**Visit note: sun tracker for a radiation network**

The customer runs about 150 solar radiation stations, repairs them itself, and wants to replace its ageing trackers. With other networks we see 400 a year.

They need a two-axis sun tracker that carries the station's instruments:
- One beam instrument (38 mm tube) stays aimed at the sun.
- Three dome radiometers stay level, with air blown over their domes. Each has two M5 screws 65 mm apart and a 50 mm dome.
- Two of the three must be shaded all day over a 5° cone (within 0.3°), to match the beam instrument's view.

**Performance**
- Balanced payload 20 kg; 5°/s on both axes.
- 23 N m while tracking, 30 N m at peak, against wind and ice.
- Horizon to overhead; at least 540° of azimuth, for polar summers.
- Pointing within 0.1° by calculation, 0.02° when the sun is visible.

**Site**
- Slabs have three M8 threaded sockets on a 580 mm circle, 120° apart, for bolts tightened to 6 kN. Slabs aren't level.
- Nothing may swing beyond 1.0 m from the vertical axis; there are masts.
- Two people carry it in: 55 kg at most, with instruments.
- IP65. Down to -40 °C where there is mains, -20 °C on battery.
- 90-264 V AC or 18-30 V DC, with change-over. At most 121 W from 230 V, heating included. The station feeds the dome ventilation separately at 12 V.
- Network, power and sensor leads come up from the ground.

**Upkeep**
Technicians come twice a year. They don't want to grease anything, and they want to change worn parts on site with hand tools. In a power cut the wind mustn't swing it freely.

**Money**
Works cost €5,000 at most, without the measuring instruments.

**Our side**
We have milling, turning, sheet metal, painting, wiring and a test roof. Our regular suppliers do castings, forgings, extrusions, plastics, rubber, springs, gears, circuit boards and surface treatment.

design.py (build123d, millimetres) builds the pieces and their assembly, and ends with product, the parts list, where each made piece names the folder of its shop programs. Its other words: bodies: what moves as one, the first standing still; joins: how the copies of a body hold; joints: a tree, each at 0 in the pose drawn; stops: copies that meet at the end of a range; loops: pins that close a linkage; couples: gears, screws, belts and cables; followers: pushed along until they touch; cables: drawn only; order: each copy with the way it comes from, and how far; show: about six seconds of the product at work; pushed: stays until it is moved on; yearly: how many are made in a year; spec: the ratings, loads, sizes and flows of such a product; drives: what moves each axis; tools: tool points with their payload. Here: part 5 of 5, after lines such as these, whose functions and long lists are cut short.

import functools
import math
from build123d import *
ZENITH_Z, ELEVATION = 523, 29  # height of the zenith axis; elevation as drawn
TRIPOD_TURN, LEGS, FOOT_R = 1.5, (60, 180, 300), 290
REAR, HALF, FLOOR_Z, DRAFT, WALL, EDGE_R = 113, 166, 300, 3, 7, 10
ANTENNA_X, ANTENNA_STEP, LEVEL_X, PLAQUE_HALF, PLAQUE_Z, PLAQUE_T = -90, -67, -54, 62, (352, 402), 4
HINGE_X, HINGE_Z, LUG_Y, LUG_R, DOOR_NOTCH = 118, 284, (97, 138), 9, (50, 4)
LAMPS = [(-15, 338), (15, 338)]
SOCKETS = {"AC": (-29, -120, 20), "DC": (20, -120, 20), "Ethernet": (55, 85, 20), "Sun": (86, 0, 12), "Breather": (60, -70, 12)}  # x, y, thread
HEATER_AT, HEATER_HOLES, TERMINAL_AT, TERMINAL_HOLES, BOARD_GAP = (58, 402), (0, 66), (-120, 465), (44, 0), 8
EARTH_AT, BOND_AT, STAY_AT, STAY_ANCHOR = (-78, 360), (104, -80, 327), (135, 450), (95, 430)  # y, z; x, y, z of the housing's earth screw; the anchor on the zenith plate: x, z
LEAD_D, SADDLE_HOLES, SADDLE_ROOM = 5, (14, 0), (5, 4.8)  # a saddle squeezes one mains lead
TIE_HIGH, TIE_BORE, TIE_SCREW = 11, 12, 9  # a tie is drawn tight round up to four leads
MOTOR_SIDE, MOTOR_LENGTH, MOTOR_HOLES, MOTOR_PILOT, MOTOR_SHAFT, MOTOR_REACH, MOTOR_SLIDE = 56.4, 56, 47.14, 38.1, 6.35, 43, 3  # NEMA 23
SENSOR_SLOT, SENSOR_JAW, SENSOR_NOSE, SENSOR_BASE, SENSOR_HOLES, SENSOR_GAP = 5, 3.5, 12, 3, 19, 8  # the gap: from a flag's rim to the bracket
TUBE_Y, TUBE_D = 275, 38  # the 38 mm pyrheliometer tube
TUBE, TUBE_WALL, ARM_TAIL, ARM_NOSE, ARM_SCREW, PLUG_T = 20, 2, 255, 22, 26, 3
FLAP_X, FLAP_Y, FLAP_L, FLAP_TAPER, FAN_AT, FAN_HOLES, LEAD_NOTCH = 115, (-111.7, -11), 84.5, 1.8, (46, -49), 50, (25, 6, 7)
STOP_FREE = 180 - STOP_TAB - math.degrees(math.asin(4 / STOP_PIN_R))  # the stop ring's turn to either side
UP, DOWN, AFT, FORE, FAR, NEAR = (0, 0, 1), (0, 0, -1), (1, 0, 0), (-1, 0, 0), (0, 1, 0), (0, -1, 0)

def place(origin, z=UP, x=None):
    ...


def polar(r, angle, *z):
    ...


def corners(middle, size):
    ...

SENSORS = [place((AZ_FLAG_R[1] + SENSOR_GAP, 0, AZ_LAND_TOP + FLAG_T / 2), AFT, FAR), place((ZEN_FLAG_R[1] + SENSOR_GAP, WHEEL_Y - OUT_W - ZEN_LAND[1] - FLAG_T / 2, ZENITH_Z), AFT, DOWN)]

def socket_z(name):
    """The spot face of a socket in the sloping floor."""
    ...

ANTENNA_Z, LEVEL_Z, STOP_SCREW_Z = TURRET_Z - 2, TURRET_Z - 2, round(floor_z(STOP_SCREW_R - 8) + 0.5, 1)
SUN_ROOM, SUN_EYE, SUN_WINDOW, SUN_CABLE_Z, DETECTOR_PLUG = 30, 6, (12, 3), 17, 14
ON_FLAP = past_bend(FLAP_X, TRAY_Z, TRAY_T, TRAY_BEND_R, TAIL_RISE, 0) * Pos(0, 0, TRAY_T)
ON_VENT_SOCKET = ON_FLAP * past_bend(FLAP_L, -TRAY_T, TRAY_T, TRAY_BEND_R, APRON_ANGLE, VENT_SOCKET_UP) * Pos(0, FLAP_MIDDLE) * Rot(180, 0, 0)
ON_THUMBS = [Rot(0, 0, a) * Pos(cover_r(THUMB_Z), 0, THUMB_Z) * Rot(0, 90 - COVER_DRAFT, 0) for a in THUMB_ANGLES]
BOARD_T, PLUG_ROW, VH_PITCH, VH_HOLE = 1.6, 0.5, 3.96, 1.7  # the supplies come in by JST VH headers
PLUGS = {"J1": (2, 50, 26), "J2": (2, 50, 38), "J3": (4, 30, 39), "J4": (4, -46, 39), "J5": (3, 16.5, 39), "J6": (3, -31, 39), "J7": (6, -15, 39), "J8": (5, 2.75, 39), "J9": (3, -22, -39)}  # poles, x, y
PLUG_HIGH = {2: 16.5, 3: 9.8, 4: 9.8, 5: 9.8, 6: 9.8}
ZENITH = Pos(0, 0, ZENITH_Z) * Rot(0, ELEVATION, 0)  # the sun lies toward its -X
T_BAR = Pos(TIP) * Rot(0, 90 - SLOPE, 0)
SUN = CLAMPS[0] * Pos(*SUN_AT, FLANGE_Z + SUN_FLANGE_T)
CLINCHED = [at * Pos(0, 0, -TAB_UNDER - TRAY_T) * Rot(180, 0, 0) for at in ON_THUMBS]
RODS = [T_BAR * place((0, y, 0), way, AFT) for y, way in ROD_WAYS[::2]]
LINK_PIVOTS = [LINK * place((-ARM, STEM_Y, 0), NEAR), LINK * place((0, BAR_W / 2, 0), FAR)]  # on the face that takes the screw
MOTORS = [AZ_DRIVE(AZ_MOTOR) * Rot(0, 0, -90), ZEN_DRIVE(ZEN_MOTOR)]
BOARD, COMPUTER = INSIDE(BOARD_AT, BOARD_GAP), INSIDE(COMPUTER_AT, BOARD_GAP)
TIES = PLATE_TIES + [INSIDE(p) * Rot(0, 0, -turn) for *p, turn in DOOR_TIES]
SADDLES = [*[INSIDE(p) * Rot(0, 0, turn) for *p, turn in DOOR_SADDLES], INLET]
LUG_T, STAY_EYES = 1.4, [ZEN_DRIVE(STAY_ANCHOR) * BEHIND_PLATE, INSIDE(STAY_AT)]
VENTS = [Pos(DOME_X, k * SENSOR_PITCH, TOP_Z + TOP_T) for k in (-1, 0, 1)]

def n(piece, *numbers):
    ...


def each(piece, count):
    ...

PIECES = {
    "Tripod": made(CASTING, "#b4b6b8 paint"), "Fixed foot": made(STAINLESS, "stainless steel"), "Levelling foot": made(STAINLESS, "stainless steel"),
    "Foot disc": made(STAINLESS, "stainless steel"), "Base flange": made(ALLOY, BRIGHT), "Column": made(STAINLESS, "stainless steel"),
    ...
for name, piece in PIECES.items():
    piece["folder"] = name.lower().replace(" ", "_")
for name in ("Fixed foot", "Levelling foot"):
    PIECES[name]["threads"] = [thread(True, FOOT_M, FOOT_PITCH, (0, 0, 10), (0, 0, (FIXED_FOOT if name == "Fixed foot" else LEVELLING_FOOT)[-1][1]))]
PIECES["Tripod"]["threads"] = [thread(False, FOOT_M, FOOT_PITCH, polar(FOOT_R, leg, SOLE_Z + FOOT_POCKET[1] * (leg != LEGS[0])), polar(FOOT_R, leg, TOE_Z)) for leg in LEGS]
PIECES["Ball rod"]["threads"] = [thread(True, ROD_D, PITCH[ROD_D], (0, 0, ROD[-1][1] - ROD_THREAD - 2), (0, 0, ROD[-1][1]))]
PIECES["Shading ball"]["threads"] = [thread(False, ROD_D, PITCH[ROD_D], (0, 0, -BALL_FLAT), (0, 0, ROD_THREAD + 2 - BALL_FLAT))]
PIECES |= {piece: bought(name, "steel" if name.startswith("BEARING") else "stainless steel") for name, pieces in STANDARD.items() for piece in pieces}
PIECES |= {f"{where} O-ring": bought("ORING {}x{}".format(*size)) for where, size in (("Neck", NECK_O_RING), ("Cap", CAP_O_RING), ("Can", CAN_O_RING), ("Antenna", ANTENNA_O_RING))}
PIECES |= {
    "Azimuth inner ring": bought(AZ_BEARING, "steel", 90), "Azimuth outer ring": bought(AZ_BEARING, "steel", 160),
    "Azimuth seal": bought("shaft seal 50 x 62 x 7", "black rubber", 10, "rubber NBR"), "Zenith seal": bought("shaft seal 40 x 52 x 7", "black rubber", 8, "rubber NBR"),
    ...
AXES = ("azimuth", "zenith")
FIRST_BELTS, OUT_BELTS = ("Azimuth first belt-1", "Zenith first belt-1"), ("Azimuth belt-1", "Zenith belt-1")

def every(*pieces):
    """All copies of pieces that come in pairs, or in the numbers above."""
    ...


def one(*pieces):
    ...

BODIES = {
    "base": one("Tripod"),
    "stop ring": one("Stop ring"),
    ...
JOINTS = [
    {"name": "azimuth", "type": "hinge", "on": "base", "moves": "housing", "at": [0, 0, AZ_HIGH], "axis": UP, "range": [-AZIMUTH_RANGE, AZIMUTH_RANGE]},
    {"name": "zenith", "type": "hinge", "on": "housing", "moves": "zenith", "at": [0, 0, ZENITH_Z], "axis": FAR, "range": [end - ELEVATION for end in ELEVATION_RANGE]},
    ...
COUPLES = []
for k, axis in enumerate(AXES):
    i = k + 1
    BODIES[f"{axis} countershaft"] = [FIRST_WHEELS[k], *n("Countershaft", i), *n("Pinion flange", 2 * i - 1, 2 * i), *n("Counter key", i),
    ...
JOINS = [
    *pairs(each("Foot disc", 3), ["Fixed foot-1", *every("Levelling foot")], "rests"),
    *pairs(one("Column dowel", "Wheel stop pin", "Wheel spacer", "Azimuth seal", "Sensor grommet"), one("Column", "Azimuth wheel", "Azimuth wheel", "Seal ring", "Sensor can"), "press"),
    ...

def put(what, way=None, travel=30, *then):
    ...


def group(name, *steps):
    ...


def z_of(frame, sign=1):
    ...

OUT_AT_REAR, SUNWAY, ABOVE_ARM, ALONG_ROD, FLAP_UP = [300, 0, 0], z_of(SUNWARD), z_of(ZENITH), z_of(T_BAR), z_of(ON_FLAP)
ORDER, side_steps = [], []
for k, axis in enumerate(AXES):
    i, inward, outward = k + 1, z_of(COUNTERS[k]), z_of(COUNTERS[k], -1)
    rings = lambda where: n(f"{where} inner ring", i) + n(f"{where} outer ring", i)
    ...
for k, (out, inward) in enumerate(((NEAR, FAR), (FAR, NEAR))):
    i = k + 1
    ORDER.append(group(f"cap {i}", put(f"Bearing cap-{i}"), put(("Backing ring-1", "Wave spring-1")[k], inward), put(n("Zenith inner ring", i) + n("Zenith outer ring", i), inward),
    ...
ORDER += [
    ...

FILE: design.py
    group("door", put("Door-1"), put("Door gasket-1", FORE), put(every("Lamp"), FORE), put(every("Board post"), FORE), put("@board", FORE),
          put("Computer-1", FORE), put(every("Board screw"), FORE), put(one("Mains supply", "Heater", "Mains terminal", "Earth lug", "Door catch") + each("Cable saddle", 3) + n("Cable tie", 6, 7) + ["Stay eye-2"], FORE),
          put(every("Fixing screw") + ["Catch screw-1", "Earth screw-1", "Stay screw-2"], FORE, 40)),
    group("tracker", put("Housing-1"), put("Cheek dowel-1", NEAR), put("Cheek dowel-2", FAR), put("Hinge bush-1", FAR), put("Hinge bush-2", NEAR),
          put("@azimuth wheel", UP, 45, OUT_AT_REAR), put("@column", DOWN, 160),
          put("@seal ring", DOWN), put(every("Seal ring screw"), DOWN), put("Lock nut-1", UP, 12, OUT_AT_REAR), put("Stop screw seal-1", DOWN), put("Stop screw-1", DOWN),
          put("Base flange-1", DOWN), put(each("Column screw", 4), DOWN),
          put("@azimuth drive", AFT, 16, [0, 0, 39], OUT_AT_REAR), {"put": list(OUT_BELTS[:1]), "in_place": "wound"}, put(each("Plate screw", 2), AFT, 50), put("Ear shim-1", UP, 20),
          put("@zenith drive", AFT, 10, [0, -4, 0], [43, 0, 0], [0, 0, 16], OUT_AT_REAR), put("@zenith wheel", AFT, 200), {"put": list(OUT_BELTS[1:]), "in_place": "wound"},
          put("@zenith shaft", NEAR, 400), put("Wheel collar-1", NEAR, 230), put("Long tube-1", NEAR, 230), put("Short tube-1", FAR, 160), *side_steps, put("Collar screw-1", AFT, 130),
          put(n("Plate screw", 3, 4, 5, 6), AFT, 45), put(n("Ear shim", 2, 3), FAR, 15), *[put(f"@{axis} sensor", AFT, 60) for axis in AXES], put(every("Bracket screw"), AFT, 45),
          put("Catch strike-1", AFT), put("Catch screw-2", AFT),
          put(one("Mains socket", "DC socket", "Network socket", "Breather"), DOWN), put(one("Sensor socket", "Sensor plug"), DOWN), put("Ground screw-1", DOWN),
          put("Antenna O-ring-1", UP), put(one("GPS antenna", "Bubble level"), UP), put("Cable saddle-4", AFT, 60), put(every("Saddle screw"), AFT, 60),
          put("Earth lug-2", AFT, 40), put("Earth lug-3", AFT, 40), put("Bonding screw-1", AFT, 45),
          put("@door", AFT, 60) | {"turn": {"at": [HINGE_X, 0, HINGE_Z], "axis": FAR, "angle": 30}}, put("Hinge pin-1", NEAR, 70), put("Hinge pin-2", FAR, 70),
          put(every("Door screw"), AFT), put("Pivot bar-1", DOWN), put(every("Bar screw"), DOWN)),
    group("tripod", put("Tripod-1"), put(one("Fixed foot") + every("Levelling foot"), DOWN, 55)),
    group("T-bar", put("Cross bar-1"), put("Stem-1", z_of(T_BAR, -1)), put(every("Stem screw"), ALONG_ROD)),
    group("link", put("Lower link-1"), put("Bush-5", NEAR), put("Bush-6", FAR)),
]
for k in range(3):
    i, many = k + 1, lambda piece, count: n(piece, *range(count * k + 1, count * k + count + 1))
    ORDER.append(group(f"tray {i}", put(f"Ventilator tray-{i}"), *[put(copy, z_of(tab)) for copy, tab in zip(many("Clinch nut", 2), CLINCHED)],
                       put(many("Foot nut", 3), DOWN), put(many("Ventilator foot", 3), DOWN), put(many("Radiometer spacer", 2), UP), put(many("Spacer screw", 2), DOWN),
                       put(f"Fan socket-{i}", z_of(ON_VENT_SOCKET)), put(f"Fan-{i}", FLAP_UP), put(f"Fan filter-{i}", z_of(ON_FLAP, -1)), put(many("Fan screw", 4), z_of(ON_FLAP, -1)),
                       put(f"Fan heater-{i}", FLAP_UP), put(many("Heater screw", 2), FLAP_UP)))
ORDER += [
    put("@tripod"), put(each("Foot disc", 3), DOWN), put("@tracker", UP),
    *[put(f"{piece}-{k + 1}", DOWN, 25, [round(v) for v in polar(150, leg, 0)]) for k, leg in enumerate(LEGS) for piece in ("Tripod washer", "Tripod bolt")],
    put("Top plate-1", UP), put(every("Top screw"), UP), put("@arm 1", NEAR, TUBE_WALL + 0.2, [round(400 * v, 2) for v in SUNWAY]), put("@arm 2", FAR),
    put(n("Arm sleeve", 1, 2), NEAR), put(n("Arm screw", 1, 2), NEAR, 40), put(n("Arm sleeve", 3, 4), FAR), put(n("Arm screw", 3, 4), FAR, 40),
    put(every("Counterweight"), z_of(ZENITH, -1)), put(every("Weight screw"), ABOVE_ARM, 35),
    put("@T-bar", SUNWAY, 60), put("Pivot washer-1", NEAR), put("Arm pivot-1", NEAR, 40), put("Pivot washer-2", FAR), put("Arm pivot-2", FAR, 40),
    put("Thrust washer-1", NEAR), put("Thrust washer-2", FAR), put("@link", z_of(ZENITH, -1), 40), put("Pivot washer-3", NEAR), put("Link pivot-1", NEAR), put("Pivot washer-4", FAR), put("Link pivot-2", FAR),
    put("Pivot lock screw-1", NEAR), put("Pivot nut-1", FAR), put("@ball 1", z_of(RODS[0]), 100), put("@ball 2", z_of(RODS[1]), 100), put(every("Rod screw"), tuple(-Plane(T_BAR).x_dir)),
    put(one("Pyrheliometer", "Rain hood", "Pyrheliometer window", "Hood screw"), NEAR, 70), put("@strap 1", NEAR), put("@strap 2", NEAR), put(every("Strap washer"), NEAR), put(every("Strap screw"), NEAR),
    *[put(f"@tray {i}", UP) for i in (1, 2, 3)], put(every("Tray spring"), UP, 50), put(every("Tray screw"), UP, 70),
    *[put(n("Pyranometer", i) + n("Glass dome", i) + n("Thermopile", i), UP) for i in (1, 2)], put(one("Pyrgeometer", "Silicon window"), UP), put(every("Radiometer screw"), UP, 70),
    *[step for i in (2, 1, 3) for step in (put(f"Ventilator cover-{i}", UP, 150), *[put(f"Thumb screw-{2 * i - 1 + j}", z_of(ON_THUMBS[j]), 15) for j in (0, 1)])],
]


# ---- Cables
def lead(d, finish, *points, body="housing"):
    return {"d": d, "finish": finish, "through": [[body, [round(v, 1) for v in at], list(way)] for at, way in points]}

def board_plug(name):
    return tuple((BOARD * Pos(*PLUGS[name][1:], BOARD_T + PLUG_HIGH[PLUGS[name][0]])).position), AFT


def socket_end(name, inside):
    return (*SOCKETS[name][:2], socket_z(name) + inside), UP


def leaves(frame, at, way):
    return tuple((frame * Pos(*at)).position), tuple(round(v, 3) for v in Plane(frame * place(at, way)).z_dir)


def tied(tie, k, way=1):
    """Lead k of the four in a tie."""
    across, up = corners((0, TIE_HIGH), (LEAD_D, LEAD_D))[k]
    return [leaves(tie, (across, way * y, up), (0, way, 0)) for y in (-4, 4)]


def gripped(saddle, way=1):
    return [leaves(saddle, (0, way * y, LEAD_D / 2), (0, way, 0)) for y in (-5, 5)]


def over_hinge(loop, k):
    """Lead k of four, from tie to tie along stations (x, y, z, heading in XZ). The loop is about 25 mm longer than the open door needs."""
    across, inward = corners((0, 0), (LEAD_D, LEAD_D))[k]
    return [((x + dx, y + across, z + dz), (round(u, 3), 0, round(w, 3))) for x, y, z, heading in loop for (dx, dz), (u, w) in [(polar(inward, heading + 90), polar(1, heading))]]


def tie_stations(tie, heading):
    x, y, z = (tie * Pos(0, 0, TIE_HIGH)).position
    return [(x + dx, y, z + dz, heading) for dx, dz in (polar(-4, heading), polar(4, heading))]


NEAR_LOOP = [*tie_stations(TIES[0], 0), (48, -118, 417, 0), (66, -118, 399, -90), (48, -118, 381, 180), (30, -118, 363, -90), (70, -113, 321, 0), (102, -109, 354, 90), *tie_stations(TIES[5], 90)]
FAR_LOOP = [*tie_stations(TIES[2], -90), (70, 99, 366, -135), (54, 101, 342, -90), (79, 99, 318, 0), (102, 94, 342, 90), *tie_stations(TIES[6], 90)]
SENSOR_LEAD = ((-13, 0, -SENSOR_BASE / 2 - 0.5), FORE)
MOTOR_PLUG = ((0, -MOTOR_SIDE / 2 - 7, MOTOR_LENGTH - 9), NEAR)
SUN_LEAD = lead(5, "#e8cf1a rubber", ((-150, -228, 385), (0, 0.1, -1)), ((-112, -205, 245), (0.55, 0.3, -0.8)), ((42, -122, 113), (0.6, 0.8, 0)),
                ((84, -8, 205), (0.05, 0.3, 1)), ((*SOCKETS["Sun"][:2], socket_z("Sun") - 46), UP))
SUN_LEAD["through"].insert(0, ["zenith", *map(list, leaves(SUN, (0, -DETECTOR_PLUG, SUN_CABLE_Z), NEAR))])
SUPPLY_FACE, TERMINAL_FACE, EARTH_WIRE, GREY = REAR - 30, REAR - 22, "#7fb030 rubber", "grey rubber"
# Rails. Mains 90 to 264 V, 2 A: Mains socket to Mains terminal, through its fuse to the Mains supply and to the Heater (100 W, own thermostat and thermal fuse), in cables of three cores.
# Earth: Mains socket to the housing's own screw, and from there to the door's.
# 24 V, 2.5 A from the Mains supply to J2, and 18 to 30 V, 2.5 A from the DC socket to J1 (the station fuses that lead at its battery), each in two cores of 0.75 mm2, on a VH plug.
# Each input has its own fuse, F1 and F2, ahead of the 100 V diodes that pass whichever is higher; D5 and D6 clamp surges. 5 V, 1 A from U1 feeds the controller U2, the relays' coils, the Computer (J8) and the sensors.
# The sun sensor's outdoor lead gets its 5 V through 33 ohms, so that a short takes 0.15 A; each of its five live cores has a suppressor diode, and each signal 4k7 and 100 nF.
# Azimuth motor (2.5 A a phase at the peak): driver U3, relay K1, J3. Zenith motor: U4, K2, J4. Home sensors: J5, J6. Sun sensor: Sensor socket, J7. Lamps: J9. Antenna and Network socket: Computer.
# Holding current replaces brakes and steps are counted, so there are no brakes or encoders, and there is no stop button. The drivers report heat, shorts and stalls on FAULT: the controller
# then stops both axes, lights the status lamp and homes again. Without power, or after a fault, K1 and K2 short the motors' coils, so that wind turns an axis only at a creep.
# Their coils pull in at 4.4 V when hot, whatever the input; a contact that stays open shows as an open load, which its driver reports.
# Each ventilator's fan (12 V, 0.4 A) and heater (12 V, 0.5 A) are fed by the station through its Fan socket; the radiometers and the pyrheliometer are read by the station's logger.
CABLES = [
    SUN_LEAD,
    lead(LEAD_D, "black rubber", socket_end("AC", 10), ((-10, -140, 362), (0.7, -0.4, 1)), ((40, -143, 410), (1, 0, 0.3)), ((76, -136, 416), (1, 0.2, 0)), *gripped(SADDLES[3], -1),
         ((72, -135, 366), (-1, -0.1, -0.3)), ((50, -138, 342), DOWN), ((78, -134, 320), (1, 0.2, 0)), ((110, -127, 366), UP), *gripped(SADDLES[0]), ((108, -126, TERMINAL_AT[1] - 12), (-0.2, 0, 1))),
    lead(LEAD_D, "black rubber", ((TERMINAL_FACE, *TERMINAL_AT), FORE), ((64, -114, 484), (0, 0.2, 1)), ((SUPPLY_FACE, -110, 504), AFT)),
    lead(LEAD_D, "black rubber", ((100, TERMINAL_AT[0] + 18, TERMINAL_AT[1] + 8), FAR), ((110, -42, 474), FAR), *gripped(SADDLES[1]), *gripped(SADDLES[2]), ((107, 50, 460), (-0.3, 0, -1)),
         ((98, 50, HEATER_AT[1] + 28), DOWN)),
    lead(2.5, EARTH_WIRE, ((-24, -120, socket_z("AC") + 10), UP), ((-10, -110, 331), (1, 0.7, -0.1)), ((24, -100, 316), (1, 0.1, -0.1)), ((84, -98, 318), (1, 0, 0.4)), ((BOND_AT[0] + 1.4, BOND_AT[1] - 4.5, BOND_AT[2]), FAR)),
    lead(2.5, EARTH_WIRE, ((BOND_AT[0] + 2.5, BOND_AT[1], BOND_AT[2] + 4.5), UP), ((92, -84, 345), FORE), ((68, -96, 356), UP), ((88, -99, 370), AFT), ((REAR - 1.5, EARTH_AT[0] - 4.5, EARTH_AT[1]), FAR)),
    lead(4, "#d8d8d0 rubber", leaves(STAY_EYES[0], (0, 5, 2), (0, 1, 0.1)), ((80, 129, 360), DOWN), ((94, 135, 330), (1, 0.4, 0)), ((107, 139, 360), UP), leaves(STAY_EYES[1], (0, -5, 2), (0, 1, -0.1))),  # the door's stay
    lead(LEAD_D, "#c03028 rubber", ((SUPPLY_FACE, -70, 498), FORE), ((64, -74, 480), (0, -0.2, -1)), board_plug("J2")),
    lead(LEAD_D, "#c03028 rubber", socket_end("DC", 10), ((4, -128, 362), (-0.3, -0.2, 1)), ((0, -124, 396), (0.1, 0.2, 1)), *over_hinge(NEAR_LOOP, 0), ((86, -111, 447), FORE), ((68, -94, 448), FAR), board_plug("J1")),
    lead(LEAD_D, GREY, leaves(MOTORS[0], *MOTOR_PLUG), ((-29, -102, 389), (0, -1, 0.5)), ((-6, -117, 409), (1, 0, 0.4)), *over_hinge(NEAR_LOOP, 2),
         ((92, -98, 444), (-1, 0.3, 0.5)), ((66, -78, 457), (0, 1, 0.3)), board_plug("J3")),
    lead(3, GREY, leaves(SENSORS[0], *SENSOR_LEAD), ((95, -28, 381), (-0.8, -0.5, 0.9)), ((56, -38, 404), (-1, 0, 0.3)), ((-6, -40, 417), FORE), *tied(TIES[1], 1), ((-18, -107, 417), (1, -1, 0)), ((8, -120, 419), AFT),
         *over_hinge(NEAR_LOOP, 1), ((90, -98, 438), (-1, 1, 0.3)), ((74, -62, 444), (-0.1, 1, 0.2)), board_plug("J5")),
    lead(LEAD_D, "black rubber", ((ANTENNA_X, 0, ANTENNA_Z - 12), DOWN), ((-86, 0, 440), DOWN), ((-58, -22, 417), (0.8, -1, 0)), *tied(TIES[1], 2), ((-14, -105, 421), (1, -1, 0)), ((8, -115, 420), AFT),
         *over_hinge(NEAR_LOOP, 3), ((89, -92, 438), (-0.7, 1, 0.5)), ((76, -64, 452), (-0.3, 0.6, 1)), ((72, -18, 508), (0.2, 0.4, 1)), leaves(COMPUTER, (23, 6, 5), DOWN)),
    lead(LEAD_D, GREY, leaves(MOTORS[1], *MOTOR_PLUG), *over_hinge(FAR_LOOP, 3), ((92, 74, 448), (-0.5, -1, 0.2)), ((70, 41, 456), (0, -1, 0.3)), board_plug("J4")),
    lead(3, GREY, leaves(SENSORS[1], *SENSOR_LEAD), ((68, 24, 556), (-0.8, 1, 0.2)), ((36, 72, 552), (-0.4, 1, -0.5)), *tied(TIES[4], 0), ((42, 96, 446), (1, 0.1, -0.5)), ((66, 100, 438), (1, 0, -0.5)),
         *over_hinge(FAR_LOOP, 2), ((94, 70, 454), (-0.4, -1, 0)), ((64, 24, 452), (0, -1, 0.3)), board_plug("J6")),
    lead(LEAD_D, GREY, socket_end("Sun", 9), ((100, 26, 331), (0.3, 1, 0)), ((84, 66, 320), (-0.8, 1, -0.3)), ((59, 104, 318), (-1, 0.6, 0.4)), *tied(TIES[3], 2, -1), ((61, 97, 424), AFT), *over_hinge(FAR_LOOP, 0),
         ((87, 71, 449), (-0.6, -1, 0)), ((64, 10, 446), (0, -1, 0.4)), board_plug("J7")),
    lead(LEAD_D, "#3060b0 rubber", socket_end("Ethernet", 10), *tied(TIES[3], 1, -1), ((62, 97, 426), (1, 0, 0.2)), *over_hinge(FAR_LOOP, 1),
         ((100, 64, 457), (-0.3, -1, 0.1)), ((62, 38, 494), (0, 0, 1)), leaves(COMPUTER, (-22, 0, 15), DOWN)),
    lead(3, GREY, leaves(COMPUTER, (4, -22, 10), UP), ((74, -10, 481), (0, -0.7, -0.7)), board_plug("J8")),
    *[lead(1.5, GREY, ((REAR - 1, y, z), FORE), ((105, y / 2 + 13, 347), (0.1, 0.5, 1)), ((104, 24 + y / 10, 370), (-0.3, 0, 1)), ((86, 12 + y / 10, 384), (-0.4, -1, 0)), board_plug("J9")) for y, z in LAMPS],
    *[lead(1.5, "black rubber", leaves(at * ON_VENT_SOCKET, (0, 0, -8), DOWN), leaves(at * ON_FLAP, (FAN_AT[0] + 30, FAN_AT[1] + y, z), FORE)) for at in VENTS for y, z in ((0, 12), (-12, 27.5))],
]

product = {
    "name": "Two-axis sun tracker with shading assembly",
    "yearly": 400,
    "pieces": PIECES,
    "bodies": BODIES,
    "joins": JOINS,
    "joints": JOINTS,
    "loops": [{"between": ["link", "T-bar"], "at": tuple(LINK_PIVOTS[0].position), "axis": FAR}],
    "couples": COUPLES,
    "stops": [{"joint": "stop ring", "at": TRIPOD_TURN + side * STOP_FREE, "between": ["Stop ring-1", "Wheel stop pin-1"]} for side in (-1, 1)],
    "followers": [{"joint": "stop ring", "between": ["Stop ring-1", "Stop screw-1"], "pushed": True}],
    "drives": [{"joint": axis, "by": [f"Motor-{k + 1}", f"Motor shaft-{k + 1}"], "rated": 23, "peak": 30, "speed": 5, "brake": False} for k, axis in enumerate(AXES)],
    "tools": [{"on": "Side plate-1", "at": [0, -TUBE_Y, ZENITH_Z], "payload_kg": 20}],  # balanced about the zenith axis
    "cables": CABLES,
    "order": ORDER,
    "show": [{"move": {"azimuth": -90, "zenith": -ELEVATION}, "seconds": 1.5}, {"move": {"azimuth": 0, "zenith": 85 - ELEVATION}, "seconds": 2},
             {"move": {"azimuth": 90, "zenith": -ELEVATION}, "seconds": 2}, {"move": {"azimuth": 0, "zenith": 0}, "seconds": 1.5}],
    "spec": {"grams": 45500, "volts": 230, "watts": 121, "ip": 65, "hot": {"Heater-1": 85} | {copy: 50 for copy in every("Fan heater")}},
}
